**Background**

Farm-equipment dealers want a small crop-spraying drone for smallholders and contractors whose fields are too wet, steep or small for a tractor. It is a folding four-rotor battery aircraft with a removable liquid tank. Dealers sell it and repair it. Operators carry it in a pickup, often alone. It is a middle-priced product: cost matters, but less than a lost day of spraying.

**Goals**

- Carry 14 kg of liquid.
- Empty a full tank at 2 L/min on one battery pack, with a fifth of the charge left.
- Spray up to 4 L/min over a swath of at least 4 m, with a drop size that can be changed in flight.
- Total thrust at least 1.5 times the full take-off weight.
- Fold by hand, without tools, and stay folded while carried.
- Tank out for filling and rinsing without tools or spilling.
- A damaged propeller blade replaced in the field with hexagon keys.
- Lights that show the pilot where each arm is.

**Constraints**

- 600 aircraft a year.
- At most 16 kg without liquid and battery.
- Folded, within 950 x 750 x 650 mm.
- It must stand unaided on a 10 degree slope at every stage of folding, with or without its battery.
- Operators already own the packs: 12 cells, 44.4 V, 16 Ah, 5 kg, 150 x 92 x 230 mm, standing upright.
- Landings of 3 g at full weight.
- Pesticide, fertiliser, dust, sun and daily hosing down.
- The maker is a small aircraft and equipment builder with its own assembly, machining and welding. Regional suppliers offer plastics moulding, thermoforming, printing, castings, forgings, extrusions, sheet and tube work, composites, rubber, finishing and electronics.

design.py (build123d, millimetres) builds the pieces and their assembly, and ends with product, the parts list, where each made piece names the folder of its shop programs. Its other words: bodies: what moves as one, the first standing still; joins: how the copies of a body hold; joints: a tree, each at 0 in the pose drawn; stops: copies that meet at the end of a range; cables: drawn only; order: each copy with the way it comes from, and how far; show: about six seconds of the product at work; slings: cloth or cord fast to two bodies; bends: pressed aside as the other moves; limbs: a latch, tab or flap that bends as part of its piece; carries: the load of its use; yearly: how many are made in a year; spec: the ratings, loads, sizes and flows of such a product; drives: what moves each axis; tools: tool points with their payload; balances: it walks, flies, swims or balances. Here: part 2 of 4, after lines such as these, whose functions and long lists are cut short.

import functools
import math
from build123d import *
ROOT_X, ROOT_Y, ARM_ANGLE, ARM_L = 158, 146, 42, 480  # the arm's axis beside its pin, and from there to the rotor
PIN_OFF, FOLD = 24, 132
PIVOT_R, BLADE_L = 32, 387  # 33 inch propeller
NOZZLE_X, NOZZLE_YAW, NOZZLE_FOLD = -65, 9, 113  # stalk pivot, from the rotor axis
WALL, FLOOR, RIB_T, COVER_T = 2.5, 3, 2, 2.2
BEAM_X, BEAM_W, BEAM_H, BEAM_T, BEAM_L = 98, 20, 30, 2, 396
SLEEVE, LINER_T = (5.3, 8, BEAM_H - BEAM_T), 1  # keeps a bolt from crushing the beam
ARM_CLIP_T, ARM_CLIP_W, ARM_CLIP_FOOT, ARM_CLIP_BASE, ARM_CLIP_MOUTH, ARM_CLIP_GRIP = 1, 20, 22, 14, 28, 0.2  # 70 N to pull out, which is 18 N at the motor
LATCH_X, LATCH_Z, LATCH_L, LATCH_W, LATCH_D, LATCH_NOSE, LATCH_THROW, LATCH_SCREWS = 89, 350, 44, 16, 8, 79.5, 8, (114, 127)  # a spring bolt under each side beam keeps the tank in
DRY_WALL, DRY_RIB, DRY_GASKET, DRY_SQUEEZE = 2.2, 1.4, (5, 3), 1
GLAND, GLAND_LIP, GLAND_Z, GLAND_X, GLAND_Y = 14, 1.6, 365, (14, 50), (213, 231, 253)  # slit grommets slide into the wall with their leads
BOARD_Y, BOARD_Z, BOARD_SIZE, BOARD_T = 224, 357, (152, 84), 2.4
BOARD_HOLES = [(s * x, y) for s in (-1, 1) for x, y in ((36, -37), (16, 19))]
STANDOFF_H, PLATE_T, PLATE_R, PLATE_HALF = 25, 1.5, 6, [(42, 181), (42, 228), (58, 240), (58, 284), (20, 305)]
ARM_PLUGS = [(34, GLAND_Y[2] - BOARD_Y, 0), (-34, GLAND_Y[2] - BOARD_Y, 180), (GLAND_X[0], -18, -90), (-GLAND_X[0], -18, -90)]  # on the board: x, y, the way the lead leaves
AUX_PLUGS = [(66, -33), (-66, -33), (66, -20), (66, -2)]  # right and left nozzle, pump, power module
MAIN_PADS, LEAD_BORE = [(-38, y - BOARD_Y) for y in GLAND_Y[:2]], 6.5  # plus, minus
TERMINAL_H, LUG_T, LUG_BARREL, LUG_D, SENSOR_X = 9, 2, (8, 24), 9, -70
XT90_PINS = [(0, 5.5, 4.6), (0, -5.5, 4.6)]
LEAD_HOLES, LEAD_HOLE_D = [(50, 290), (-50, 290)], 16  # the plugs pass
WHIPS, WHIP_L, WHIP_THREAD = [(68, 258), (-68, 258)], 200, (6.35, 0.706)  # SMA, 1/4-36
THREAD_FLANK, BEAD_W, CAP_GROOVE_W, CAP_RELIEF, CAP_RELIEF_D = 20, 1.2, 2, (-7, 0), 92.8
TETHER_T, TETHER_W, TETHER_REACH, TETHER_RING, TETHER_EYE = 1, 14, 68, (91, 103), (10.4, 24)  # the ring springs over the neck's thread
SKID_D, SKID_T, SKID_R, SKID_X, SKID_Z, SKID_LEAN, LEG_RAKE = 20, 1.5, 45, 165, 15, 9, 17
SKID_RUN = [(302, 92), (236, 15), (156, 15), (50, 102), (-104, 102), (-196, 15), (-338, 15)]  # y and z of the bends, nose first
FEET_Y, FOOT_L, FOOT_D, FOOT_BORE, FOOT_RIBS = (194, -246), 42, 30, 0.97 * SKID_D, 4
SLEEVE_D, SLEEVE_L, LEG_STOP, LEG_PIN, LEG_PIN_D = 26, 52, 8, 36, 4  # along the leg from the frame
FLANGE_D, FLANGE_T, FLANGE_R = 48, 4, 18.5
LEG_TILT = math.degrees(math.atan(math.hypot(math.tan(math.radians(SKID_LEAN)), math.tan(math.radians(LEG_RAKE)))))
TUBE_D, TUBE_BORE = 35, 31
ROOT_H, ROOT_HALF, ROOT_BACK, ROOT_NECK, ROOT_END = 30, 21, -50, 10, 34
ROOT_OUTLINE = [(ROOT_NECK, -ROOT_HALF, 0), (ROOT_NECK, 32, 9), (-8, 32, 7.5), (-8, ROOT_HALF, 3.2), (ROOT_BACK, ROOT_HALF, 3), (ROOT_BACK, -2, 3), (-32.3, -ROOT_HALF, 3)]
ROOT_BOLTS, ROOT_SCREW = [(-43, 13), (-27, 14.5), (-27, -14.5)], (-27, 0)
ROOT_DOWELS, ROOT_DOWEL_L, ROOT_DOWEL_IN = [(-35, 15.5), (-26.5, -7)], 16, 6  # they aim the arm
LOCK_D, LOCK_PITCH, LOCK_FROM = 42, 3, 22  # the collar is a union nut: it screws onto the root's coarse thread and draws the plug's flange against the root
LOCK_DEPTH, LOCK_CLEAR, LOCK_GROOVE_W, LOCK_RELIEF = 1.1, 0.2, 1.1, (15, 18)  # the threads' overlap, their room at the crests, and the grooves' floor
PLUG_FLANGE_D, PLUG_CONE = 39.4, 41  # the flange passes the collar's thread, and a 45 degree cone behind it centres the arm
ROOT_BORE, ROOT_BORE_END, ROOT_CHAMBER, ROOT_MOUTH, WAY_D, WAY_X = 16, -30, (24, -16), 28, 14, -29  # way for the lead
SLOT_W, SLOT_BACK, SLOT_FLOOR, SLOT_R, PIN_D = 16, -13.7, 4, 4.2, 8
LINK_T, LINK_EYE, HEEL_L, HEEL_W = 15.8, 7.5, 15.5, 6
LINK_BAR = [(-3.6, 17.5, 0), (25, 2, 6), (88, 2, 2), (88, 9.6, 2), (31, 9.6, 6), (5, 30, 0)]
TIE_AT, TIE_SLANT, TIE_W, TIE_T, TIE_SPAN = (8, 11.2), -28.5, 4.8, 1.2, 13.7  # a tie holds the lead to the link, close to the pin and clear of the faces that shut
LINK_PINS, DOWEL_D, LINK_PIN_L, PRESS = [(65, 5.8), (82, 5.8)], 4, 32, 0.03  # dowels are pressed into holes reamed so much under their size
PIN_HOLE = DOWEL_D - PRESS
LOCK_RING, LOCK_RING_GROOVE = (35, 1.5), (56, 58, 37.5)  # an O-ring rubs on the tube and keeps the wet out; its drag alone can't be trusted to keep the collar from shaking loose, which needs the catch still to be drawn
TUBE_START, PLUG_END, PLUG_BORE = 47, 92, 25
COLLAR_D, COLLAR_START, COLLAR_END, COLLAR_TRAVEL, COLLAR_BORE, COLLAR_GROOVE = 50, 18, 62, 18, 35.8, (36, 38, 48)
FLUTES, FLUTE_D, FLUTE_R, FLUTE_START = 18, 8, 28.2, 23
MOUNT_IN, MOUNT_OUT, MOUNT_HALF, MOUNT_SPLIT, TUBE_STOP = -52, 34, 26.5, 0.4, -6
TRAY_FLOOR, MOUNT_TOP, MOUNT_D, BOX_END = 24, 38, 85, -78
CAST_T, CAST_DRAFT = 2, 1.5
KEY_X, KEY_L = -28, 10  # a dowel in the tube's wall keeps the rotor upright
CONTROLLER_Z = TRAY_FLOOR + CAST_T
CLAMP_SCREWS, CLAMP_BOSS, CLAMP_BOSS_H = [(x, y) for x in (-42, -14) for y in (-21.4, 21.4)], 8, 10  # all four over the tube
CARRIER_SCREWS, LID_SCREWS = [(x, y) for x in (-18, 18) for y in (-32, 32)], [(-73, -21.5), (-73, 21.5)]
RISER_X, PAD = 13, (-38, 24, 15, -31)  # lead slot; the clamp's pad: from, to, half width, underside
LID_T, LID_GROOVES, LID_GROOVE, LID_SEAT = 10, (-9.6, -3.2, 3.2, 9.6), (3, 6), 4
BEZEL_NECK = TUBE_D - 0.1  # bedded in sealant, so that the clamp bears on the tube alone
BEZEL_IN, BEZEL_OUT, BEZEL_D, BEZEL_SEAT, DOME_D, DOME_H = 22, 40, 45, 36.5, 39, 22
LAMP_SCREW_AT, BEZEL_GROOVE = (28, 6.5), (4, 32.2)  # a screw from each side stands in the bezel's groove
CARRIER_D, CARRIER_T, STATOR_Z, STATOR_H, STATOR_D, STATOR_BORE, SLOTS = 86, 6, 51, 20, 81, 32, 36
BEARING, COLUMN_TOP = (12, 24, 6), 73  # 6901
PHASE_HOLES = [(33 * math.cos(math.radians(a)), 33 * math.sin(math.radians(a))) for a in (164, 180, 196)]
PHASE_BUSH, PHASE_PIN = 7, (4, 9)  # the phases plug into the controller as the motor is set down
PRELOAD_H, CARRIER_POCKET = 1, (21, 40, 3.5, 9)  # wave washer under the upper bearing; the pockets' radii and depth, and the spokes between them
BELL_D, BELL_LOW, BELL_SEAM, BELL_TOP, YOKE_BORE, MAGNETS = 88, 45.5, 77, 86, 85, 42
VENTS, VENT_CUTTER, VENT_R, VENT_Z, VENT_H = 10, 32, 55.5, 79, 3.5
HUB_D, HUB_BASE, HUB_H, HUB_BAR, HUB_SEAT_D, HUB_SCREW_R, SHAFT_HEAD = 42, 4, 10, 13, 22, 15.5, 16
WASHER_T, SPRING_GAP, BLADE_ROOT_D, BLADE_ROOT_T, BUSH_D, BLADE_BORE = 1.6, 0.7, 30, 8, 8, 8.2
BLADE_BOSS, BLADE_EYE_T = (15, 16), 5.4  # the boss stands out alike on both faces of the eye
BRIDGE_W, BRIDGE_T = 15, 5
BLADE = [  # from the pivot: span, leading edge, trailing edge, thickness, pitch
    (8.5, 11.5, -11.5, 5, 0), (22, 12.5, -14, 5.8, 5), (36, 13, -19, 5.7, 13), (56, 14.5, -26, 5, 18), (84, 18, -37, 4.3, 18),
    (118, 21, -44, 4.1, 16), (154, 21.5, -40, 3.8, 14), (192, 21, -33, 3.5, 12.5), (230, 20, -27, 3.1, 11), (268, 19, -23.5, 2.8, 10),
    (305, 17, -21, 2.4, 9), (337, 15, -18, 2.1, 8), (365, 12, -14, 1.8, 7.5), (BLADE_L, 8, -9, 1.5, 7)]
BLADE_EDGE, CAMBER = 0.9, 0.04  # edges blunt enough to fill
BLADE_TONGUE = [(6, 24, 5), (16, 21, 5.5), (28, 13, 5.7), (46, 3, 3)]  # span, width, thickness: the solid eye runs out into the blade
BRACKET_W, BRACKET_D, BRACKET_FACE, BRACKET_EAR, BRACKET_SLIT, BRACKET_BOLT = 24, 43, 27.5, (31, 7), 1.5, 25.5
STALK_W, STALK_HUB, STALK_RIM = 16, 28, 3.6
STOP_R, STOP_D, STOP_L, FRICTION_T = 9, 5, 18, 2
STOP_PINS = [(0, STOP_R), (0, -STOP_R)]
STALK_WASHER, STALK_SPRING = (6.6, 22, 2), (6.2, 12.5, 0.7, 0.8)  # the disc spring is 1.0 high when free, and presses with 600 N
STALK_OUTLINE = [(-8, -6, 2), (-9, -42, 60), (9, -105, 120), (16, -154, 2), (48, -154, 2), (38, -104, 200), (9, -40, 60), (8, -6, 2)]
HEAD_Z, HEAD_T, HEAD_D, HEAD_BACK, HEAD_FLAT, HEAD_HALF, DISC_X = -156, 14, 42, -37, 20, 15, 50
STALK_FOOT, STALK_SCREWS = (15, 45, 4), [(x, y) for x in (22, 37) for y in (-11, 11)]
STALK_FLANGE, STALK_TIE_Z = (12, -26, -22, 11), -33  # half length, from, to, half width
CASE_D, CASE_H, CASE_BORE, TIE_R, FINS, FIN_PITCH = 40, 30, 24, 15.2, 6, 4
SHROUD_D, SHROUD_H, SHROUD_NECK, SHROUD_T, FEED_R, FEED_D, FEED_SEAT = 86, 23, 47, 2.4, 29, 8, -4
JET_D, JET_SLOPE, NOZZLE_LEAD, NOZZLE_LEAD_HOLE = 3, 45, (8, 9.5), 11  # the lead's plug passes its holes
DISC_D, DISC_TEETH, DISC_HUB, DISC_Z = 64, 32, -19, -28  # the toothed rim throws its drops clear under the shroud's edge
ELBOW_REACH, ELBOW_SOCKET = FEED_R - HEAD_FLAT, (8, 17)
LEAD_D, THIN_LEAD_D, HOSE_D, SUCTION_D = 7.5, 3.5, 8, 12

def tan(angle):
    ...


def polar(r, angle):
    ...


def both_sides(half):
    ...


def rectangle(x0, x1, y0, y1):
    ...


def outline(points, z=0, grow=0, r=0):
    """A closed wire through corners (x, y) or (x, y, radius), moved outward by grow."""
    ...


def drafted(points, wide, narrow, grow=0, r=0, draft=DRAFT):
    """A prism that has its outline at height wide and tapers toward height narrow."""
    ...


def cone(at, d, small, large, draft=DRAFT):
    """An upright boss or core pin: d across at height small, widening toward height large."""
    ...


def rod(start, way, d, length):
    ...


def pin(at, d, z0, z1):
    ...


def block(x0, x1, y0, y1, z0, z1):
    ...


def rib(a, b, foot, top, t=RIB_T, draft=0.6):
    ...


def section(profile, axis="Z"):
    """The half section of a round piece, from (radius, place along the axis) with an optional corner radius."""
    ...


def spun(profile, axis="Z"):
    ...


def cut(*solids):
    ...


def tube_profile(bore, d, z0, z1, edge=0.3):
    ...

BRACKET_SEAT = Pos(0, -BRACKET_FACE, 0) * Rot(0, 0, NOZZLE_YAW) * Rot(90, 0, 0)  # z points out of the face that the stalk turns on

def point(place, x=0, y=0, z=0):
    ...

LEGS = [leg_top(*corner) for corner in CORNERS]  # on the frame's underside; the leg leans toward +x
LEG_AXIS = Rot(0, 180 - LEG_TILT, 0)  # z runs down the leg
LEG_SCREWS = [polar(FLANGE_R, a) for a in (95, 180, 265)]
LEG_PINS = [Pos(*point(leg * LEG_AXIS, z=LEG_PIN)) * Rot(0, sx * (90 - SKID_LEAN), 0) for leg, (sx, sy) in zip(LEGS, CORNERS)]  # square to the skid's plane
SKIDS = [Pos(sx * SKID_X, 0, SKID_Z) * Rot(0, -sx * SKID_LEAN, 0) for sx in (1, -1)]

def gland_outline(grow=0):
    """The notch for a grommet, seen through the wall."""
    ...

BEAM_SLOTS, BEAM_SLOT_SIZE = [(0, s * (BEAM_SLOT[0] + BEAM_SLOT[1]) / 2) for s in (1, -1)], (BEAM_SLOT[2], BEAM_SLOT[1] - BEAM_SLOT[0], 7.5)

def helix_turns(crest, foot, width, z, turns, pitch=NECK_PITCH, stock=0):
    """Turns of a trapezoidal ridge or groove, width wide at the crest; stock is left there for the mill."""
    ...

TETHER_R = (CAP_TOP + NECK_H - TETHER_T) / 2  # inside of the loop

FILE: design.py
def make_cap_tether():
    with BuildPart() as tether:
        for z, (bore, d) in ((0, TETHER_RING), (TETHER_T + 2 * TETHER_R, TETHER_EYE)):
            with BuildSketch(Plane.XY.offset(z)):
                Circle(d / 2)
                Rectangle(TETHER_REACH, TETHER_W, align=(Align.MIN, Align.CENTER))
                Circle(bore / 2, mode=Mode.SUBTRACT)
            extrude(amount=TETHER_T)
        loop = Plane.YZ.offset(TETHER_REACH) * Face(outline(rectangle(-TETHER_W / 2, TETHER_W / 2, 0, TETHER_T)))
        revolve(loop, Axis((TETHER_REACH, 0, TETHER_T + TETHER_R), (0, -1, 0)), 180)
    return tether.part


# ================================================================ skids
def skid_path():
    """The corners of the skid's centre line in its own plane (y, z), from the front leg's end to the rear leg's."""
    ends = [point(SKIDS[0].inverse() * LEGS[i] * LEG_AXIS, z=LEG_STOP)[1:] for i in (2, 0)]
    return [ends[0], *[(y, (z - SKID_Z) / math.cos(math.radians(SKID_LEAN))) for y, z in SKID_RUN], ends[1]]


def make_skid():
    path = skid_path()
    with BuildPart() as skid:
        with BuildLine(Plane.YZ) as centre:
            FilletPolyline(*path, radius=SKID_R)
        with BuildSketch(Plane((0, *path[0]), z_dir=(0, path[1][0] - path[0][0], path[1][1] - path[0][1]))):
            Circle(SKID_D / 2)
            Circle(SKID_D / 2 - SKID_T, mode=Mode.SUBTRACT)
        sweep(path=centre.wire())
        cut(*[rod((-15, *point(SKIDS[0].inverse() * LEG_PINS[i])[1:]), (1, 0, 0), LEG_PIN_D, 30) for i in (0, 2)])
    return skid.part


def make_foot():
    pitch = FOOT_L / FOOT_RIBS
    ribs = [p for k in range(FOOT_RIBS) for z in [-FOOT_L / 2 + k * pitch] for p in
            ((FOOT_D / 2 - 2.5, z + 1.2), (FOOT_D / 2, z + 2.2, 1), (FOOT_D / 2, z + pitch - 2.2, 1), (FOOT_D / 2 - 2.5, z + pitch - 1.2))]
    with BuildPart() as foot:
        revolve(section([(FOOT_BORE / 2, -FOOT_L / 2), (FOOT_D / 2 - 2.5, -FOOT_L / 2), *ribs, (FOOT_D / 2 - 2.5, FOOT_L / 2), (FOOT_BORE / 2, FOOT_L / 2)]), Axis.Z)
    return foot.part


LEG_CROSS = [LEGS[i].inverse() * LEG_PINS[i] for i in (0, 1)]


def socket_moulding():
    """Its flange lies under z = 0, and its sleeve runs down the leg."""
    with BuildPart() as moulding:
        add(LEG_AXIS * cone((0, 0), SLEEVE_D, SLEEVE_L, -8, 0.6))
        cut(block(-40, 40, -40, 40, 0, 40))
        add(Solid.make_loft([Wire.make_circle(FLANGE_D / 2), Pos(FLANGE_T * tan(LEG_TILT), 0, -FLANGE_T) * Wire.make_circle(FLANGE_D / 2 - 0.1)], ruled=True))
        cut(LEG_AXIS * cone((0, 0), SKID_D - 1.4, -8, SLEEVE_L + 1, 0.6))
    return moulding.part


LEG_BORE = SKID_D + 0.25


def make_leg_socket():
    with BuildPart() as socket:
        add(socket_moulding())
        cut(LEG_AXIS * spun([(0, LEG_STOP - 0.3 * LEG_BORE), (LEG_BORE / 2, LEG_STOP), (LEG_BORE / 2, SLEEVE_L + 1), (0, SLEEVE_L + 1)]))
        cut(*[pin(at, 4.5, -FLANGE_T - 1, 1) for at in LEG_SCREWS])
        cut(*[cross * pin((0, 0), LEG_PIN_D, -20, 20) for cross in LEG_CROSS])  # for a left and a right leg
    return socket.part


# ================================================================ arm hinge
LOCK_CORE = LOCK_D / 2 - LOCK_DEPTH  # radius of the collar's crests
LOCK_PLAY = 2 * (LOCK_GROOVE_W + (LOCK_DEPTH + 2 * LOCK_CLEAR) * tan(THREAD_FLANK)) - LOCK_PITCH
ROOT_THREAD = sum(LOCK_RELIEF) / 2  # where each groove begins; the collar's thread bears on the inner flanks of the root's
COLLAR_THREAD, LOCK_TURNS = ROOT_THREAD + (LOCK_PITCH + LOCK_PLAY) / 2 - 0.02, 7
ROOT_RELIEF_D = 2 * (LOCK_CORE - LOCK_CLEAR - 0.1)
ROOT_STUB = [(0, ROOT_NECK), (LOCK_D / 2, ROOT_NECK), (LOCK_D / 2, ROOT_END - 1), (LOCK_D / 2 - 1, ROOT_END), (0, ROOT_END)]
ROOT_WAY = [(0, ROOT_BORE_END - 0.18 * ROOT_BORE), (ROOT_BORE / 2, ROOT_BORE_END), (ROOT_BORE / 2, ROOT_CHAMBER[1]), (ROOT_CHAMBER[0] / 2, ROOT_CHAMBER[1]), (ROOT_CHAMBER[0] / 2, ROOT_NECK + 2),
            (ROOT_MOUTH / 2, ROOT_NECK + 2), (ROOT_MOUTH / 2, ROOT_END + 1), (0, ROOT_END + 1)]
DOWEL_REAMED, DOWEL_DRILLED = ROOT_DOWEL_IN + 0.8, ROOT_DOWEL_IN + 1.4


def make_hinge_root():
    with BuildPart() as root:
        extrude(Face(outline(ROOT_OUTLINE)), amount=ROOT_H / 2, both=True)
        revolve(section(ROOT_STUB, "X"), Axis.X)
        revolve(section(rectangle(ROOT_RELIEF_D / 2, LOCK_D, *LOCK_RELIEF), "X"), Axis.X, mode=Mode.SUBTRACT)
        for turn in helix_turns(LOCK_CORE - LOCK_CLEAR, LOCK_D / 2 + 0.3, LOCK_GROOVE_W, ROOT_THREAD, LOCK_TURNS, LOCK_PITCH):
            cut(Plane.YZ * turn)
        revolve(section(ROOT_WAY, "X"), Axis.X, mode=Mode.SUBTRACT)
        with BuildSketch(Plane.XZ.offset(-SLOT_FLOOR)):  # the link swings out through this slot
            with Locations((SLOT_BACK, 0)):
                RectangleRounded(60, SLOT_W, SLOT_R, align=(Align.MIN, Align.CENTER))
        extrude(amount=-40, mode=Mode.SUBTRACT)
        cut(Pos(WAY_X, 0) * Rot(0, 0, ARM_ANGLE + 180) * spun([(0, -0.3 * WAY_D), (WAY_D / 2, 0), (WAY_D / 2, 30), (0, 30)], "X"))
        with Locations(ROOT_BOLTS):
            Hole(5.5 / 2)
        with Locations(ROOT_SCREW):
            Hole(3 / 2)
        with Locations((0, PIN_OFF)):
            Hole(PIN_D / 2)
        seat = spun([(0, 0), (DOWEL_D / 2, 0), (DOWEL_D / 2, DOWEL_REAMED), (1.9, DOWEL_REAMED), (1.9, DOWEL_DRILLED), (0, DOWEL_DRILLED + 0.7)])
        cut(*[Pos(*at, -side * ROOT_H / 2) * Rot(90 - 90 * side, 0, 0) * seat for at in ROOT_DOWELS for side in (1, -1)])  # in both faces: one root serves all four corners
    return root.part


def link_outline():
    with BuildSketch() as link:
        add(Face(outline(LINK_BAR)))
        with Locations(Pos(0, PIN_OFF) * Rot(0, 0, 180 - FOLD)):  # the heel lands on the root's side when the arm is folded
            Circle(LINK_EYE)
            RectangleRounded(HEEL_L, HEEL_W, 0.5, align=(Align.MIN, Align.CENTER))
        fillet([v for v in link.vertices() if math.hypot(v.X, v.Y - PIN_OFF) < LINK_EYE + 1.5 and v.X > 0 and v.Y > PIN_OFF + 2], 3.2)
    return link.sketch


TIE = Pos(*TIE_AT) * Rot(0, 0, TIE_SLANT)  # x runs along the link's inner edge
TIE_GROOVE = (5, TIE_T + 0.1)


def make_hinge_link():
    with BuildPart() as link:
        extrude(link_outline(), amount=LINK_T / 2, both=True)
        with Locations((0, PIN_OFF)):
            Hole(PIN_D / 2)
        with Locations(LINK_PINS):
            Hole(PIN_HOLE / 2)
        cut(*[TIE * Pos(0, 0, z) * block(-TIE_GROOVE[0] / 2, TIE_GROOVE[0] / 2, -2, TIE_SPAN + 2, 0, TIE_GROOVE[1]) for z in (-LINK_T / 2, LINK_T / 2 - TIE_GROOVE[1])])
    return link.part


PLUG_OUTSIDE = [(PLUG_FLANGE_D / 2 - 0.5, ROOT_END), (PLUG_FLANGE_D / 2, ROOT_END + 0.5), (PLUG_FLANGE_D / 2, PLUG_CONE), (TUBE_D / 2, PLUG_CONE + (PLUG_FLANGE_D - TUBE_D) / 2), (TUBE_D / 2, TUBE_START),
                (TUBE_BORE / 2 - 0.05, TUBE_START), (TUBE_BORE / 2 - 0.05, PLUG_END - 1), (TUBE_BORE / 2 - 1.05, PLUG_END)]
PLUG_INSIDE = [(PLUG_BORE / 2, PLUG_END), (PLUG_BORE / 2, ROOT_END + 1.5), (PLUG_BORE / 2 + 1.5, ROOT_END)]


def make_arm_plug():
    with BuildPart() as plug:
        revolve(section(PLUG_OUTSIDE + PLUG_INSIDE, "X"), Axis.X)
        with Locations(LINK_PINS):
            Hole(PIN_HOLE / 2)
    return plug.part


COLLAR_OUTSIDE = [(COLLAR_D / 2 - 0.8, COLLAR_START), (COLLAR_D / 2, COLLAR_START + 0.8), (COLLAR_D / 2, 50), (21, 55), (21, COLLAR_END - 0.5), (20.5, COLLAR_END)]
COLLAR_CLEAR, COLLAR_RELIEF = LOCK_D / 2 + LOCK_CLEAR + 0.1, (ROOT_END + 1, PLUG_CONE - 0.2)  # radius before and behind the thread
COLLAR_INSIDE = [(COLLAR_BORE / 2, COLLAR_END), (COLLAR_BORE / 2, PLUG_CONE + (PLUG_FLANGE_D - COLLAR_BORE) / 2), (LOCK_CORE, COLLAR_RELIEF[1]), (COLLAR_CLEAR, COLLAR_RELIEF[1]),
                 (COLLAR_CLEAR, COLLAR_RELIEF[0]), (LOCK_CORE, COLLAR_RELIEF[0]), (LOCK_CORE, LOCK_FROM), (COLLAR_CLEAR, LOCK_FROM), (COLLAR_CLEAR, COLLAR_START + 0.8), (COLLAR_CLEAR + 0.8, COLLAR_START)]


def make_lock_collar():
    with BuildPart() as collar:
        revolve(section(COLLAR_OUTSIDE + COLLAR_INSIDE, "X"), Axis.X)
        for turn in helix_turns(LOCK_D / 2 + LOCK_CLEAR, LOCK_CORE - 0.3, LOCK_GROOVE_W, COLLAR_THREAD, LOCK_TURNS, LOCK_PITCH):
            cut(Plane.YZ * turn)
        cut(spun(rectangle(0, LOCK_RING_GROOVE[2] / 2, *LOCK_RING_GROOVE[:2]), "X"))
        with BuildSketch(Plane.YZ.offset(FLUTE_START)):
            with PolarLocations(FLUTE_R, FLUTES):
                Circle(FLUTE_D / 2)
        extrude(amount=COLLAR_END, mode=Mode.SUBTRACT)
        revolve(section(rectangle(COLLAR_GROOVE[2] / 2, COLLAR_D, *COLLAR_GROOVE[:2]), "X"), Axis.X, mode=Mode.SUBTRACT)
    return collar.part


def make_arm_tube(roll=0):
    """The key's hole is drilled for a left and for a right arm."""
    with BuildPart() as tube:
        with BuildSketch(Plane.YZ.offset(TUBE_START)):
            Circle(TUBE_D / 2)
            Circle(TUBE_BORE / 2, mode=Mode.SUBTRACT)
        extrude(amount=ARM_L + TUBE_STOP - TUBE_START)
        with Locations(LINK_PINS):
            Hole(DOWEL_D / 2)
        cut(*[rod((ARM_L + KEY_X, 0, 0), (0, tan(roll), s), DOWEL_D + 0.1, TUBE_D) for s in (1, -1)])
    return tube.part


# ================================================================ motor mount and lamp
def tunnel(grow=0):
    """The seat that mount and clamp share: the tube, its stop, and the groove that keeps the lamp's bezel."""
    r = TUBE_D / 2
    if grow:
        return spun([(0, MOUNT_IN + 1.5), (r + grow, MOUNT_IN + 1.5), (r + grow, BEZEL_IN - 7), (r + grow + 1.5, BEZEL_IN - 4), (r + grow + 1.5, MOUNT_OUT - 1.5), (0, MOUNT_OUT - 1.5)], "X")
    return spun([(0, MOUNT_IN - 2), (r, MOUNT_IN - 2), (r, TUBE_STOP), (r - 2.5, TUBE_STOP + 0.3), (r - 2.5, TUBE_STOP + 2.3), (r, TUBE_STOP + 2.6), (r, BEZEL_IN - 3),
                 (r + 1.7, BEZEL_IN - 2.7), (r + 1.7, BEZEL_IN - 0.1), (r, BEZEL_IN + 0.1), (r, MOUNT_OUT + 2), (0, MOUNT_OUT + 2)], "X")


TROUGH = rectangle(MOUNT_IN, MOUNT_OUT, -MOUNT_HALF, MOUNT_HALF)
CONTROLLER_BOX = rectangle(BOX_END, -20, -MOUNT_HALF, MOUNT_HALF)


def mount_body(inset=0.0):
    top = MOUNT_TOP + inset
    grow = inset * (tan(CAST_DRAFT) - 1)
    tray = cone((0, 0), MOUNT_D - 2 * inset - 0.7, TRAY_FLOOR + inset, top, CAST_DRAFT)
    return drafted(TROUGH, top, MOUNT_SPLIT + inset, grow, 7, CAST_DRAFT).fuse(drafted(CONTROLLER_BOX, top, TRAY_FLOOR + inset, grow, 5, CAST_DRAFT), tray).clean()


@functools.cache
def mount_casting():
    with BuildPart() as casting:
        add(tunnel(CAST_T))
        add([rib((x, -30), (x, 30), 2, CONTROLLER_Z, 3.2, CAST_DRAFT) for x in (KEY_X, -4.5, LAMP_SCREW_AT[0] - 4)])  # the controller lies on these
        add(cone((KEY_X, 0), 2 * DOWEL_D, CONTROLLER_Z, TUBE_BORE / 2, 3))
        add([cone(at, CLAMP_BOSS, CLAMP_BOSS_H, 1, 3) for at in CLAMP_SCREWS])
        add(block(LAMP_SCREW_AT[0] - 4, MOUNT_OUT, -MOUNT_HALF, MOUNT_HALF, 1, CLAMP_BOSS_H))  # for the lamp screws
        add([cone(at, d, MOUNT_TOP, TRAY_FLOOR + 1, 3) for d, places in ((9.5, CARRIER_SCREWS), (6.5, LID_SCREWS)) for at in places])
        add(mount_body(1), mode=Mode.INTERSECT)
        add(mount_body() - mount_body(CAST_T))
        cut(tunnel(), *[cone(at, 3.2, TRAY_FLOOR - 1, MOUNT_TOP + 1, CAST_DRAFT) for at in CARRIER_SCREWS])
        cut(drafted(rectangle(RISER_X - 11, RISER_X + 5, -9, 9), CONTROLLER_Z, 10, r=4, draft=3))  # leads rise to the controller
    return casting.part


LAMP_SCREWS = [Pos(LAMP_SCREW_AT[0], s * (MOUNT_HALF - (MOUNT_TOP - LAMP_SCREW_AT[1] - 3) * tan(CAST_DRAFT)), LAMP_SCREW_AT[1]) * Rot(-90 * s, 0, 0) for s in (1, -1)]


def make_motor_mount():
    with BuildPart() as mount:
        add(mount_casting())
        cut(*[pin(at, 4, 0, CLAMP_BOSS_H + 1) for at in CLAMP_SCREWS], pin((KEY_X, 0), PIN_HOLE, 0, MOUNT_TOP))
        cut(*[pin(at, d, TRAY_FLOOR - 1, MOUNT_TOP + 1) for d, places in ((4.5, CARRIER_SCREWS), (3, LID_SCREWS)) for at in places])
        cut(*[screw * pin((0, 0), 3, -12, 1) for screw in LAMP_SCREWS])
    return mount.part


def pad_body(inset=0.0):
    return drafted(rectangle(PAD[0], PAD[1], -PAD[2], PAD[2]), -8, PAD[3] + inset, -inset, 5, CAST_DRAFT)


def make_mount_clamp():
    with BuildPart() as clamp:
        add(tunnel(CAST_T))
        for x in (MOUNT_IN + 2, KEY_X, MOUNT_OUT - 2):  # hoops
            add(spun([(0, x - 1.8), (TUBE_D / 2 + 5, x - 0.8), (TUBE_D / 2 + 5, x + 0.8), (0, x + 1.8)], "X"))
        add(block(-60, 60, -40, 40, -40, -MOUNT_SPLIT), mode=Mode.INTERSECT)
        add(drafted(TROUGH, -MOUNT_SPLIT, -MOUNT_SPLIT - CAST_T, -0.9, 7, CAST_DRAFT))
        add([cone(at, 8, -8, -2, CAST_DRAFT) for at in CLAMP_SCREWS])
        add(pad_body())
        cut(tunnel())
        side = PAD[2] - CAST_T
        cut(*[drafted(rectangle(a, b, -side, side), -8, PAD[3] + CAST_T, r=2, draft=CAST_DRAFT) for a, b in ((PAD[0] + CAST_T, TUBE_STOP + 0.4), (TUBE_STOP + 2, PAD[1] - CAST_T))])
        cut(*[cone(at, 7.5, -8, -24, CAST_DRAFT) for at in CLAMP_SCREWS])
        cut(*[cone(at, 4.4, 0, -9, 2) for at in CLAMP_SCREWS], pin((RISER_X, 0), NOZZLE_LEAD_HOLE, PAD[3] - 1, PAD[3] + 4))
    return clamp.part


def lid_outline():
    with BuildSketch() as lid:
        add(Face(outline(CONTROLLER_BOX, r=5)))
        Circle(BELL_D / 2 + 0.8, mode=Mode.SUBTRACT)
        with Locations((-38, 0)):
            Rectangle(30, 60, align=(Align.MIN, Align.CENTER), mode=Mode.SUBTRACT)
    return lid.sketch


def make_controller_lid():
    with BuildPart() as lid:
        extrude(lid_outline(), amount=LID_T)
        with BuildSketch(Plane.XY.offset(LID_T)):
            with Locations([(BOX_END, y) for y in LID_GROOVES]):
                Rectangle(-2 * BOX_END, LID_GROOVE[0])
        extrude(amount=-LID_GROOVE[1], mode=Mode.SUBTRACT)
        with Locations([(*at, LID_T) for at in LID_SCREWS]):
            CounterBoreHole(3.4 / 2, 7 / 2, LID_T - LID_SEAT)
    return lid.part


BEZEL_OUTSIDE = [(TUBE_D / 2 + 1.5, BEZEL_IN - 2.5), (TUBE_D / 2 + 1.5, BEZEL_IN - 0.15), (BEZEL_NECK / 2, BEZEL_IN - 0.15), (BEZEL_NECK / 2, MOUNT_OUT), (BEZEL_D / 2, MOUNT_OUT), (BEZEL_D / 2, BEZEL_OUT - 1), (BEZEL_D / 2 - 1, BEZEL_OUT)]
BEZEL_INSIDE = [(DOME_D / 2, BEZEL_OUT), (DOME_D / 2, BEZEL_SEAT), (15, BEZEL_SEAT), (15, BEZEL_IN - 2.5)]
BEZEL_GROOVE_Z = [LAMP_SCREW_AT[0] + s * BEZEL_GROOVE[0] / 2 for s in (-1, 1)]


def make_lamp_bezel():
    with BuildPart() as bezel:
        revolve(section(BEZEL_OUTSIDE + BEZEL_INSIDE), Axis.Z)
        revolve(section(rectangle(BEZEL_GROOVE[1] / 2, BEZEL_D / 2, *BEZEL_GROOVE_Z)), Axis.Z, mode=Mode.SUBTRACT)
    return bezel.part


def dome_profile(inset):
    return [(DOME_D / 2 - 0.05 - inset, 0), (DOME_D / 2 - 0.9 - inset, DOME_H - 3 - inset, 9 - inset), (0, DOME_H - inset)]


def make_lamp_dome():
    with BuildPart() as dome:
        revolve(section(dome_profile(0) + dome_profile(1.8)[::-1]), Axis.Z)
    return dome.part


# ================================================================ motor
# Seats H7, journal k5, the bell a press fit. The lower bearing is bonded in and takes the thrust; the upper one slides, and a wave washer preloads it.
SEAT_R, LAND_R, JOURNAL_R, BELL_BORE = BEARING[1] / 2 + 0.01, 10.7, BEARING[0] / 2 + 0.002, BEARING[0] - 0.02
PRELOAD_Z = COLUMN_TOP - BEARING[2] - PRELOAD_H

CARRIER_OUTSIDE = [(CARRIER_D / 2 - 0.5, MOUNT_TOP), (CARRIER_D / 2, MOUNT_TOP + 0.5), (CARRIER_D / 2, MOUNT_TOP + CARRIER_T), (19, MOUNT_TOP + CARRIER_T), (19, STATOR_Z),
                   (STATOR_BORE / 2 - 0.02, STATOR_Z), (STATOR_BORE / 2 - 0.02, COLUMN_TOP - 0.8), (STATOR_BORE / 2 - 0.82, COLUMN_TOP)]
CARRIER_INSIDE = [(SEAT_R + 0.4, COLUMN_TOP), (SEAT_R, COLUMN_TOP - 0.4), (SEAT_R, PRELOAD_Z), (LAND_R, PRELOAD_Z),
                  (LAND_R, MOUNT_TOP + BEARING[2]), (SEAT_R, MOUNT_TOP + BEARING[2]), (SEAT_R, MOUNT_TOP + 0.4), (SEAT_R + 0.4, MOUNT_TOP)]


def carrier_pockets():
    """Lighten the flange under the windings, between the screws and the phase pins."""
    inner, outer, depth, spoke = CARRIER_POCKET
    with BuildSketch() as pockets:
        Circle(outer)
        Circle(inner, mode=Mode.SUBTRACT)
        for x, y in CARRIER_SCREWS:
            with Locations(Rot(0, 0, math.degrees(math.atan2(y, x)))):
                Rectangle(CARRIER_D, spoke, align=(Align.MIN, Align.CENTER), mode=Mode.SUBTRACT)
        Polygon((0, 0), polar(CARRIER_D, 120), polar(CARRIER_D, 180), polar(CARRIER_D, 240), align=None, mode=Mode.SUBTRACT)
        fillet(pockets.vertices(), 4.2)
    return pockets.sketch


def make_stator_carrier():
    with BuildPart() as carrier:
        revolve(section(CARRIER_OUTSIDE + CARRIER_INSIDE), Axis.Z)
        extrude(Pos(0, 0, MOUNT_TOP + CARRIER_T) * carrier_pockets(), amount=-CARRIER_POCKET[2], mode=Mode.SUBTRACT)
        with Locations(CARRIER_SCREWS):
            Hole(4 / 2)
        with Locations(PHASE_HOLES):
            Hole(PHASE_BUSH / 2)
    return carrier.part


BELL_OUTSIDE = [(YOKE_BORE / 2 - 0.52, BELL_SEAM - 4), (YOKE_BORE / 2 - 0.02, BELL_SEAM - 3.5), (YOKE_BORE / 2 - 0.02, BELL_SEAM), (BELL_D / 2, BELL_SEAM), (BELL_D / 2, BELL_TOP - 1.2), (BELL_D / 2 - 1.2, BELL_TOP)]
BELL_INSIDE = [(BELL_BORE / 2, COLUMN_TOP), (7.8, COLUMN_TOP), (7.8, BELL_SEAM), (20, BELL_SEAM), (20, BELL_TOP - 2.5), (41, BELL_TOP - 2.5), (41, BELL_SEAM - 4)]
HUB_SCREWS = [polar(HUB_SCREW_R, a) for a in range(45, 360, 90)]


def make_bell_cap():
    with BuildPart() as cap:
        revolve(section(BELL_OUTSIDE + [(BELL_BORE / 2 + 0.5, BELL_TOP), (BELL_BORE / 2, BELL_TOP - 0.5)] + BELL_INSIDE), Axis.Z)
        with BuildSketch(Plane.XY.offset(VENT_Z)):
            with PolarLocations(VENT_R, VENTS):
                Circle(VENT_CUTTER / 2)
        extrude(amount=VENT_H, mode=Mode.SUBTRACT)
        with Locations(HUB_SCREWS):
            Hole(4 / 2)
    return cap.part


SHAFT_END, SHAFT_THREAD, SHAFT_DRILL = MOUNT_TOP + 0.3, 12, 16  # short of the bearing's face, so that the screw clamps the inner rings
SHAFT_OUTSIDE = [(JOURNAL_R - 0.6, SHAFT_END), (JOURNAL_R, SHAFT_END + 0.6), (JOURNAL_R, BELL_TOP), (SHAFT_HEAD / 2 - 0.02, BELL_TOP), (SHAFT_HEAD / 2 - 0.02, BELL_TOP + 2.5), (SHAFT_HEAD / 2 - 0.52, BELL_TOP + 3)]


def make_rotor_shaft():
    with BuildPart() as shaft:
        revolve(section(SHAFT_OUTSIDE + [(0, BELL_TOP + 3), (0, SHAFT_END + SHAFT_DRILL + 0.8), (2.1, SHAFT_END + SHAFT_DRILL), (2.1, SHAFT_END + SHAFT_THREAD), (2.5, SHAFT_END + SHAFT_THREAD), (2.5, SHAFT_END)]), Axis.Z)
    return shaft.part


SPACER = (12.1, 15.6, 0, COLUMN_TOP - MOUNT_TOP - 2 * BEARING[2])
BUSH = (5.1, BUSH_D - 0.04, 0, BLADE_ROOT_T + 2 * WASHER_T + SPRING_GAP)  # the bolt clamps the bush, and the disc spring sets the blade's friction


def make_bearing_spacer():
    with BuildPart() as spacer:
        revolve(section(tube_profile(*SPACER)), Axis.Z)
    return spacer.part


def make_blade_bush():
    with BuildPart() as bush:
        revolve(section(tube_profile(*BUSH)), Axis.Z)
    return bush.part


# ================================================================ propeller
def quartered(quarter):
    return both_sides([(x, -y, r) for x, y, r in quarter] + quarter[::-1])


HUB_END = PIVOT_R + HUB_SEAT_D / 2
HUB_PLAN = quartered([(15, HUB_D / 2 - 3, 6), (21, HUB_SEAT_D / 2, 4.2), (HUB_END, HUB_SEAT_D / 2, HUB_SEAT_D / 2 - 0.5)])
HUB_TOP_PLAN = quartered([(4, HUB_SEAT_D / 2, 3), (8, HUB_BAR / 2, 4.2), (17, HUB_BAR / 2, 4.2), (24, HUB_SEAT_D / 2, 4), (HUB_END, HUB_SEAT_D / 2, HUB_SEAT_D / 2 - 0.5)])


def make_propeller_hub():
    with BuildPart() as hub:
        extrude(Face(outline(HUB_PLAN)), amount=HUB_BASE)
        extrude(Face(outline(HUB_TOP_PLAN)), amount=HUB_H)
        Hole(SHAFT_HEAD / 2)
        with Locations(HUB_SCREWS):
            Hole(4.5 / 2)
        with Locations((PIVOT_R, 0), (-PIVOT_R, 0)):
            Hole(5 / 2)
    return hub.part


def make_blade_bridge():
    with BuildPart() as bridge:
        with BuildSketch():
            SlotCenterToCenter(2 * PIVOT_R, BRIDGE_W)
        extrude(amount=BRIDGE_T)
        chamfer(bridge.edges().group_by(Axis.Z)[-1], 1.5)
        with Locations((PIVOT_R, 0), (-PIVOT_R, 0)):
            Hole(5.1 / 2)
    return bridge.part


def camber_line(row):
    """Points (y, z, half thickness) from the leading edge to the trailing edge."""
    span, lead, trail, thick, pitch = row
    arch = CAMBER * (lead - trail) * min(pitch / 7, 1)
    return [(y, y * tan(pitch) + arch * (4 * t * (1 - t) - 0.6), BLADE_EDGE / 2 + (thick - BLADE_EDGE) / 2 * 2.6 * math.sqrt(t) * (1 - t))
            for t in (0, 0.04, 0.13, 0.3, 0.5, 0.75, 1) for y in [lead + t * (trail - lead)]]


def aerofoil(row):
    top, bottom = ([Vector(row[0], y, z + s * half) for y, z, half in camber_line(row)] for s in (1, -1))
    steps = list(range(len(top)))
    return Wire([Edge.make_spline(top, parameters=steps), Edge.make_line(top[-1], bottom[-1]), Edge.make_spline(bottom[::-1], parameters=steps), Edge.make_line(bottom[0], top[0])])


@functools.cache
def make_blade_ccw():
    r, h = BLADE_ROOT_D / 2, BLADE_ROOT_T / 2
    face = [(BLADE_BORE / 2, h), (BLADE_BOSS[0] / 2, h), (BLADE_BOSS[1] / 2, BLADE_EYE_T / 2), (r - 0.2, BLADE_EYE_T / 2)]
    with BuildPart() as blade:
        revolve(section([(x, -z) for x, z in face] + [(r, 0)] + face[::-1]), Axis.Z)
        add(Solid.make_loft([aerofoil(row) for row in BLADE]))
        add(Solid.make_loft([Wire.make_ellipse(width / 2, thick / 2, Plane.YZ.offset(span)) for span, width, thick in BLADE_TONGUE]))
    return blade.part


def make_blade_cw():
    with BuildPart() as blade:
        add(make_blade_ccw())
        mirror(about=Plane.XZ, mode=Mode.REPLACE)
    return blade.part


# ================================================================ nozzle
def bracket_outline():
    """Seen along the tube: y across, z up."""
    with BuildSketch() as ring:
        Circle(BRACKET_D / 2)
        Rectangle(BRACKET_EAR[0], 2 * BRACKET_EAR[1], align=(Align.MIN, Align.CENTER))
        Rectangle(BRACKET_FACE + 3, STALK_HUB + 2, align=(Align.MAX, Align.CENTER))
        fillet([v for v in ring.vertices() if abs(math.hypot(v.X, v.Y) - BRACKET_D / 2) < 0.01 and abs(v.Y) > 1], 4.2)
    return ring.sketch


def make_nozzle_bracket():
    with BuildPart() as bracket:
        extrude(Plane.YZ * bracket_outline(), amount=BRACKET_W / 2, both=True)
        cut(rod((-BRACKET_W, 0, 0), (1, 0, 0), TUBE_D, 2 * BRACKET_W), BRACKET_SEAT * block(-20, 20, -20, 20, 0, 10))
        cut(block(-BRACKET_W, BRACKET_W, 0, 40, -BRACKET_SLIT / 2, BRACKET_SLIT / 2))
        cut(pin((0, BRACKET_BOLT), 4.5, 0, 20), pin((0, BRACKET_BOLT), 4, 0, -20))
        cut(BRACKET_SEAT * pin((0, 0), 6, -14, 1), *[BRACKET_SEAT * pin(at, STOP_D - PRESS, -16, 1) for at in STOP_PINS])
    return bracket.part


FRICTION_HOLES = [((0, 0), 6.4)] + [(at, STOP_D + 0.3) for at in STOP_PINS]


def make_friction_disc():
    with BuildPart() as disc:
        with BuildSketch():
            Circle(STALK_HUB / 2)
            for at, d in FRICTION_HOLES:
                with Locations(at):
                    Circle(d / 2, mode=Mode.SUBTRACT)
        extrude(amount=FRICTION_T)
    return disc.part


def arc_slot(start, angle, width, z0, z1):
    with BuildSketch(Plane.XY.offset(z0)) as slot:
        with BuildLine():
            arc = CenterArc((0, 0), STOP_R, start, angle)
        SlotArc(arc, width)
    return Solid.extrude(slot.sketch.face(), (0, 0, z1 - z0))


def stalk_moulding():
    """Drawn flat: y is up and z is the pivot's axis."""
    half, (x0, x1, t) = STALK_W / 2, STALK_FOOT
    with BuildPart() as stalk:
        add(drafted(STALK_OUTLINE, 0, half))
        cut(drafted(STALK_OUTLINE, half + 1, 1.5, -STALK_RIM))
        add([rib(a, b, 0, half - 2) for a, b in (((-7, -42), (9, -42)), ((9, -104), (37, -104)))])
        add(cone((0, 0), STALK_HUB - 0.3, half, 0))
        add(Solid.make_loft([outline(rectangle(x0 + d, x1 - d, HEAD_Z + 0.56 * d, HEAD_Z + t - d), z) for z, d in ((0, 0), (HEAD_HALF, 0.25))], ruled=True))
        reach, low, high, wide = STALK_FLANGE
        add(drafted(rectangle(-reach, reach, low, high), 0, wide, r=1.5))
        mirror(about=Plane.XY)
        Hole(6.2 / 2)
        cut(*[arc_slot(a + 0.8, NOZZLE_FOLD - 1.6, STOP_D + 0.3, -half, half) for a in (90, 270)])  # their ends meet the stop pins
        cut(*[pin(polar(STOP_R + 1.2, a + NOZZLE_FOLD / 2), 2.4, -half, half) for a in (0, 180)])  # core-outs
    return stalk.part


def make_nozzle_stalk():
    with BuildPart() as stalk:
        add(stalk_moulding())
        cut(*[rod((x, HEAD_Z - 1, z), (0, 1, 0), 3.4, STALK_FOOT[2] + 2) for x, z in STALK_SCREWS])
    return stalk.part


def head_outline():
    with BuildSketch() as head:
        Circle(HEAD_D / 2)
        add(Face(outline(rectangle(HEAD_BACK, 0, -HEAD_HALF, HEAD_HALF), r=4)))
        fillet([v for v in head.vertices() if abs(math.hypot(v.X, v.Y) - HEAD_D / 2) < 0.01 and v.X < 0], 4.2)
        with Locations((HEAD_FLAT, 0)):  # the elbow seals on this flat
            Rectangle(HEAD_D, HEAD_D, align=(Align.MIN, Align.CENTER), mode=Mode.SUBTRACT)
    return head.sketch


TIES = [(0, TIE_R), (0, -TIE_R)]
PORT_THREAD = 7


def make_nozzle_head():
    """Its top is z = 0, its origin on the disc's axis."""
    with BuildPart() as head:
        extrude(head_outline(), amount=-HEAD_T)
        cut(rod((HEAD_BACK, 0, -HEAD_T / 2), (1, 0, 0), 4.2, 80))  # liquid passage
        cut(rod((HEAD_BACK, 0, -HEAD_T / 2), (1, 0, 0), 5, PORT_THREAD), rod((HEAD_FLAT, 0, -HEAD_T / 2), (-1, 0, 0), 5, PORT_THREAD))
        with Locations([(x - DISC_X, y) for x, y in STALK_SCREWS]):
            Hole(3 / 2)
        with Locations(TIES):
            Hole(3.4 / 2)
        with Locations(NOZZLE_LEAD):
            Hole(NOZZLE_LEAD_HOLE / 2)
    return head.part


FIN_GROOVES, FIN_GAP, FIN_DEPTH = [4 + k * FIN_PITCH for k in range(FINS)], 2, 2
TIE_THREAD = 9


def make_nozzle_case():
    with BuildPart() as case:
        revolve(section(tube_profile(CASE_BORE, CASE_D, 0, CASE_H, 0.5)), Axis.Z)
        cut(*[spun(rectangle(CASE_D / 2 - FIN_DEPTH, CASE_D, z, z + FIN_GAP)) for z in FIN_GROOVES])
        with Locations(TIES):
            Hole(2.5 / 2)
        cut(*[pin(at, 3, z, z + TIE_THREAD) for at in TIES for z in (0, CASE_H - TIE_THREAD)])
    return case.part


SHAFT_SEAL = (6, 12, 3)
JET_START = (FEED_R, 0, FEED_SEAT - 1.5)
JET_WAY = (-math.cos(math.radians(JET_SLOPE)), 0, -math.sin(math.radians(JET_SLOPE)))


def shroud_profile(inset):
    n, r = SHROUD_NECK / 2, SHROUD_D / 2
    return [(n - 0.3 - inset, -inset), (n - inset, -9 - inset / 2), (r - 0.2 - inset, 3 - SHROUD_H - inset / 2), (r - inset, -SHROUD_H)]


def feed_core(grow=0):
    """Hollows the feed socket from below."""
    return cone((FEED_R + 1, 0), 6.4 + 2 * grow, FEED_SEAT - 7.5 + grow, -SHROUD_H)


def shroud_moulding():
    with BuildPart() as shroud:
        add(cone((FEED_R, 0), FEED_D + 4, 3, -20))
        cut(spun([(0, -1), *shroud_profile(1), (0, -SHROUD_H)]))
        revolve(section([(SHAFT_SEAL[1] / 2, 0), *shroud_profile(0), *shroud_profile(SHROUD_T)[::-1], (8.2, -SHROUD_T), (8, -8), (4, -8), (4, -SHAFT_SEAL[2]), (SHAFT_SEAL[1] / 2, -SHAFT_SEAL[2])]), Axis.Z)
        cut(pin((FEED_R, 0), FEED_D + 0.2, FEED_SEAT, 4), cone((FEED_R, 0), 5, FEED_SEAT - 3.5, 0))
        cut(*[pin(at, 3.4, -SHROUD_T - 1, 1) for at in TIES], feed_core())
    return shroud.part


def make_nozzle_shroud():
    with BuildPart() as shroud:
        add(shroud_moulding())
        cut(rod(JET_START, JET_WAY, JET_D, 16))  # the jet aims at the disc's well
    return shroud.part


DISC_BORE, DISC_FLAT = 5, 1.9


def make_spray_disc():
    r = DISC_D / 2
    teeth = [polar(r - d, (k + part) * 360 / DISC_TEETH) for k in range(DISC_TEETH) for part, d in ((0, 3), (0.45, 0), (0.65, 0))]
    with BuildPart() as disc:
        extrude(Face(outline(teeth, DISC_Z + 2)), amount=1.6)
        cut(pin((0, 0), 36, DISC_Z, DISC_HUB))
        revolve(section([(0, DISC_Z), (14, DISC_Z), (19, DISC_Z + 2), (19, DISC_Z + 3.6), (17.5, DISC_Z + 3.6), (13.5, DISC_Z + 2), (5.2, DISC_Z + 2), (5, DISC_HUB), (0, DISC_HUB)]), Axis.Z)
        cut(pin((0, 0), DISC_BORE + 0.05, DISC_Z - 1, 0) - block(DISC_FLAT + 0.03, 5, -5, 5, DISC_Z - 2, 1))  # drives by a flat
    return disc.part


FEED_TOP = CASE_H + HEAD_T / 2 - ELBOW_SOCKET[0]


def make_feed_tube():
    with BuildPart() as tube:
        with BuildSketch(Plane.XY.offset(FEED_SEAT)):
            Circle(FEED_D / 2)
            Circle(FEED_D / 2 - 1, mode=Mode.SUBTRACT)
        extrude(amount=FEED_TOP - FEED_SEAT)
    return tube.part


# ================================================================ electronics deck
def make_power_board():
    with BuildPart() as board:
        with BuildSketch():
            RectangleRounded(*BOARD_SIZE, 3)
            with Locations(BOARD_HOLES):
                Circle(3.2 / 2, mode=Mode.SUBTRACT)
            with Locations(MAIN_PADS):
                Circle(LEAD_BORE / 2, mode=Mode.SUBTRACT)
            for x, y, d in XT90_PINS:
                with Locations([Pos(*at) * Rot(0, 0, heading) * Pos(x, y) for *at, heading in ARM_PLUGS]):
                    Circle(d / 2, mode=Mode.SUBTRACT)
            with Locations(AUX_PLUGS), GridLocations(5, 0, 2, 1):  # XT30
                Circle(1.8 / 2, mode=Mode.SUBTRACT)
        extrude(amount=BOARD_T)
    return board.part


PLATE_HOLES = [(x, BOARD_Y + y) for x, y in BOARD_HOLES]


def make_electronics_plate():
    with BuildPart() as plate:
        extrude(Face(outline(both_sides(PLATE_HALF), r=PLATE_R)), amount=PLATE_T)
        with Locations(PLATE_HOLES):
            Hole(3.4 / 2)
    return plate.part


# ================================================================ standard parts
CAP_HEAD = {3: (5.5, 3, 2.5), 4: (7, 4, 3), 5: (8.5, 5, 4), 6: (10, 6, 5)}  # ISO 4762: across, high, key
BUTTON_HEAD = {3: (5.7, 1.65, 2), 4: (7.6, 2.2, 2.5), 5: (9.5, 2.75, 3), 6: (10.5, 3.3, 4)}  # ISO 7380
PAN_HEAD = {2.9: (5.5, 2.4), 3.9: (7.4, 3.2)}
LOCK_NUT = {4: (7, 3.2, 5), 5: (8, 4.7, 6.2), 6: (10, 5.2, 7)}  # ISO 10511: across flats, hexagon's height, whole height


def hexagon(flats, z0, z1):
    return Solid.extrude(Face(outline([polar(flats / math.sqrt(3), a) for a in range(0, 360, 60)], z0)), (0, 0, z1 - z0))


def shank(d, length):
    return [(0, -length), (0.38 * d, -length), (d / 2, 0.12 * d - length), (d / 2, 0)]


def make_cap_screw(d, length):
    across, high, key = CAP_HEAD[d]
    with BuildPart() as screw:
        revolve(section(shank(d, length) + [(across / 2, 0), (across / 2, 0.9 * high), (0.45 * across, high), (0, high)]), Axis.Z)
        cut(hexagon(key, 0.45 * high, high))
    return screw.part


def make_button_screw(d, length):
    across, high, key = BUTTON_HEAD[d]
    with BuildPart() as screw:
        revolve(section(shank(d, length) + [(across / 2, 0), (across / 2, 0.15 * high), (0.36 * across, 0.8 * high, 0.3 * across), (0.2 * across, high), (0, high)]), Axis.Z)
        cut(hexagon(key, 0.3 * high, high))
    return screw.part


def make_tapping_screw(d, length):
    across, high = PAN_HEAD[d]
    with BuildPart() as screw:
        revolve(section([(0, -length), (0.1 * d, -length), (d / 2, 0.8 * d - length), (d / 2, 0), (across / 2, 0), (across / 2, 0.55 * high), (0.33 * across, high), (0, high)]), Axis.Z)
        cut(*[Rot(0, 0, a) * block(-d / 2, d / 2, -0.35, 0.35, high / 2, high) for a in (0, 90)])
    return screw.part


def make_lock_nut(d):
    flats, hexagon_h, high = LOCK_NUT[d]
    with BuildPart() as nut:
        add([hexagon(flats, 0, hexagon_h), pin((0, 0), 0.92 * flats, 0, high)])
        Hole(d / 2)
    return nut.part


def make_ring(bore, d, z0, z1):
    """A washer, a heat-set insert, a bearing's ring or a seal."""
    with BuildPart() as ring:
        revolve(section(rectangle(bore / 2, d / 2, z0, z1)), Axis.Z)
    return ring.part


def make_o_ring(bore, cord):
    with BuildPart() as ring:
        Torus((bore + cord) / 2, cord / 2)
    return ring.part


def make_dowel(d, length):
    with BuildPart() as dowel:
        revolve(section(tube_profile(0, d, 0, length, d / 10)), Axis.Z)
    return dowel.part


def make_hinge_pin():
    with BuildPart() as screw:  # ISO 7379 shoulder screw, 8 x 30, M6
        revolve(section([(0, -ROOT_H - 11), (3, -ROOT_H - 11), (3, -ROOT_H), (PIN_D / 2 - 0.02, -ROOT_H), (PIN_D / 2 - 0.02, 0), (6.5, 0), (6.5, 5), (6, 5.5), (0, 5.5)]), Axis.Z)
        cut(hexagon(4, 2, 6))
    return screw.part


def make_standoff():
    with BuildPart() as standoff:
        add([hexagon(5.5, 0, STANDOFF_H), pin((0, 0), 3, -7, 0)])
        cut(pin((0, 0), 3, STANDOFF_H - 8, STANDOFF_H))
    return standoff.part


# ================================================================ bought units
def make_stator():
    with BuildPart() as stator:
        with BuildSketch(Plane.XY.offset(STATOR_Z)):
            Circle(STATOR_D / 2)
            Circle(STATOR_BORE / 2, mode=Mode.SUBTRACT)
            with PolarLocations(STATOR_D / 2, SLOTS, 180 / SLOTS):
                Rectangle(4, 1.6, mode=Mode.SUBTRACT)
            with PolarLocations(22.5, 8):
                Circle(3.5, mode=Mode.SUBTRACT)
        extrude(amount=STATOR_H)
        with BuildSketch(Plane.XY.offset(STATOR_Z - 3.5)):
            with PolarLocations(33, SLOTS):
                Rectangle(9, 4.4)
        extrude(amount=STATOR_H + 7)
    return stator.part


def make_magnet_ring():
    with BuildPart() as ring:
        revolve(section([(YOKE_BORE / 2, BELL_LOW), (BELL_D / 2 - 0.6, BELL_LOW), (BELL_D / 2, BELL_LOW + 0.6), (BELL_D / 2, BELL_SEAM), (YOKE_BORE / 2, BELL_SEAM)]), Axis.Z)
        with BuildSketch(Plane.XY.offset(STATOR_Z)):
            with PolarLocations(STATOR_D / 2 + 0.4, MAGNETS):
                Rectangle(2, 5, align=(Align.MIN, Align.CENTER))
        extrude(amount=STATOR_H)
    return ring.part


def make_module(width, length, high, r=3):
    """A cased electronic unit that stands on z = 0."""
    with BuildPart() as module:
        with BuildSketch():
            RectangleRounded(width, length, r)
        extrude(amount=high)
        chamfer(module.edges().group_by(Axis.Z)[-1], 1)
    return module.part


def make_rotor_controller():
    with BuildPart() as controller:
        extrude(Face(outline(rectangle(-66, 32, -19, 19), CONTROLLER_Z, r=5)), amount=MOUNT_TOP - CONTROLLER_Z)
        cut(pin((0, 0), 22, MOUNT_TOP - 6.5, MOUNT_TOP), *[pin(at, PHASE_PIN[0], MOUNT_TOP - PHASE_PIN[1] - 0.5, MOUNT_TOP) for at in PHASE_HOLES])
    return controller.part


def make_phase_pin():
    """A bullet pin in an insulating bush; z = 0 is the carrier's underside."""
    (d, length), r = PHASE_PIN, PHASE_BUSH / 2
    with BuildPart() as phase:
        revolve(section([(0, -length), (d / 2 - 0.8, -length), (d / 2, 1.2 - length), (d / 2, 0), (r - 0.3, 0), (r + 0.03, 0.6), (r + 0.03, CARRIER_T), (r + 0.7, CARRIER_T), (r + 0.7, CARRIER_T + 1), (0, CARRIER_T + 1)]), Axis.Z)
    return phase.part


def make_lamp_board():
    with BuildPart() as lamp:
        Cylinder(16.8, 1.6, align=(Align.CENTER, Align.CENTER, Align.MIN))
        with Locations((0, 0, 1.6)), PolarLocations(8, 3):
            Cone(4, 2.5, 5, align=(Align.CENTER, Align.CENTER, Align.MIN))
    return lamp.part


def make_nozzle_motor():
    with BuildPart() as motor:
        revolve(section([(3.1, 0), (CASE_BORE / 2 - 0.03, 0), (CASE_BORE / 2 - 0.03, CASE_H), (0, CASE_H), (0, CASE_H - 3), (3.1, CASE_H - 3)]), Axis.Z)
    return motor.part


def make_nozzle_spindle():
    with BuildPart() as spindle:
        revolve(section([(0, DISC_Z - 6), (2, DISC_Z - 6), (2, DISC_Z + 0.3), (DISC_BORE / 2, DISC_Z + 0.3), (DISC_BORE / 2, DISC_HUB), (3, DISC_HUB), (3, CASE_H - 3.2), (0, CASE_H - 3.2)]), Axis.Z)
        cut(block(DISC_FLAT, 5, -5, 5, DISC_Z + 0.3, DISC_HUB))
    return spindle.part


def make_elbow():
    """Its M5 stem points to -x; the 8 mm socket stands up."""
    with BuildPart() as elbow:
        add([rod((-5, 0, 0), (1, 0, 0), 5, 5), rod((0, 0, 0), (1, 0, 0), 10, ELBOW_REACH), Pos(ELBOW_REACH, 0) * spun(tube_profile(0, 13, -6, ELBOW_SOCKET[1], 1.2))])
        cut(rod((-5, 0, 0), (1, 0, 0), 3, 5 + ELBOW_REACH), pin((ELBOW_REACH, 0), 5, -2.5, 10), pin((ELBOW_REACH, 0), HOSE_D, *ELBOW_SOCKET))
    return elbow.part


def make_slot_grommet():
    with BuildPart() as grommet:
        with BuildSketch():
            RectangleRounded(*BEAM_SLOT_SIZE)
            offset(amount=0.04)
            RectangleRounded(*[size - 2 * LINER_T for size in BEAM_SLOT_SIZE], mode=Mode.SUBTRACT)
        extrude(amount=-2 * BEAM_T)
    return grommet.part


def make_disc_spring():
    bore, d, thick, high = STALK_SPRING
    with BuildPart() as spring:
        revolve(section([(bore / 2, high - thick), (d / 2, 0), (d / 2, thick), (bore / 2, high)]), Axis.Z)
    return spring.part


def make_floor_grommet(bores):
    """Slit to each bore, so that it goes onto finished leads; the floor's underside is z = 0."""
    r = LEAD_HOLE_D / 2
    with BuildPart() as grommet:
        revolve(section([(0, -2), (r + 2, -2), (r + 2, 0), (r + 0.7, 0), (r + 0.7, FLOOR), (r + 1.4, FLOOR + 0.1), (r - 0.6, FLOOR + 1.8), (0, FLOOR + 1.8)]), Axis.Z)
        cut(*[pin((x, y), d, -3, FLOOR + 3) for x, y, d in bores])
    return grommet.part


def make_wall_grommet(bore):
    """Slit from the top; the gasket shuts it."""
    with BuildPart() as grommet:
        extrude(gland_outline(GLAND_LIP), amount=DRY_WALL / 2 + GLAND_LIP, both=True)
        extrude(gland_outline(GLAND_LIP + 1), amount=DRY_WALL / 2, both=True, mode=Mode.SUBTRACT)
        extrude(gland_outline(0.1), amount=DRY_WALL / 2, both=True)
        cut(rod((0, -5, 0), (0, 1, 0), bore, 10))
    return grommet.part


def make_lead_bush(lead=THIN_LEAD_D):
    r, bore = NOZZLE_LEAD_HOLE / 2, lead / 2
    with BuildPart() as bush:
        revolve(section([(bore, -5), (r - 0.3, -5), (r + 0.4, -CAST_T - 0.3), (r + 0.1, -CAST_T), (r + 0.1, 0), (r + 1.2, 0), (r + 1.2, 1.5), (3, 4), (bore, 4)]), Axis.Z)
    return bush.part


def make_board_terminal():
    with BuildPart() as terminal:
        revolve(section([(0, -BOARD_T), (LEAD_BORE / 2 - 0.05, -BOARD_T), (LEAD_BORE / 2 - 0.05, 0), (6, 0), (6, TERMINAL_H), (3, TERMINAL_H), (3, 0.2), (0, 0.2)]), Axis.Z)
    return terminal.part


LUG_AXIS = LUG_T - LUG_D / 2  # the barrel hangs under the palm's top


def make_lug():
    start, end = LUG_BARREL
    with BuildPart() as lug:
        add([pin((0, 0), 12, 0, LUG_T), block(0, start + 2, -3, 3, 0, LUG_T - 0.2), rod((start, 0, LUG_AXIS), (1, 0, 0), LUG_D, end - start)])
        cut(pin((0, 0), 6.4, 0, LUG_T), rod((start + 4, 0, LUG_AXIS), (1, 0, 0), LEAD_D, end))
    return lug.part


def make_current_sensor():
    """A split ring round the plus lead; it stands on the board."""
    with BuildPart() as sensor:
        add(make_module(9, 20, 17, 2))
        cut(rod((-5, 0, TERMINAL_H + LUG_AXIS), (1, 0, 0), LEAD_D + 2, 10))
    return sensor.part


def make_whip_antenna():
    """Hangs under z = 0 by its sealed bulkhead jack."""
    r = WHIP_THREAD[0] / 2
    with BuildPart() as antenna:
        revolve(section([(0, -WHIP_L), (3.5, -WHIP_L, 2), (4.5, -40), (5, -39), (5, 0), (r, 0), (r, FLOOR + 5), (0, FLOOR + 5)]), Axis.Z)
    return antenna.part


def make_antenna_nut():
    with BuildPart() as nut:
        add(hexagon(8, 0, 3))
        Hole(WHIP_THREAD[0] / 2)
    return nut.part


def make_arm_clip():
    """Bent from strip. Origin on the folded tube's axis; the mouth opens toward +x, its lips lead the tube in, and only the jaws grip it."""
    r, base = TUBE_D / 2 - ARM_CLIP_GRIP + ARM_CLIP_T / 2, (ARM_CLIP_T / 2 - ARM_CLIP_FOOT, ARM_CLIP_BASE / 2)
    back, throat = polar(r + 2 * ARM_CLIP_GRIP, 140), polar(r, math.degrees(math.asin((ARM_CLIP_MOUTH + ARM_CLIP_T) / 2 / r)))
    with BuildPart() as clip:
        with BuildSketch(Plane.XZ):
            with BuildLine() as strip:
                Polyline((base[0], 0), base, back)
                ThreePointArc(back, (0, r), throat)
                Line(throat, (throat[0] + 7, throat[1] + 5))
                mirror(about=Plane.XZ)
            add(Face(strip.wire().offset_2d(ARM_CLIP_T / 2)))
        extrude(amount=ARM_CLIP_W / 2, both=True)
        cut(rod((0, 0, 0), (-1, 0, 0), 4.3, ARM_CLIP_FOOT))
    return clip.part


LATCH_COLLAR, LATCH_THREAD = (LATCH_X + 3, LATCH_X + 7, 11), 6.5
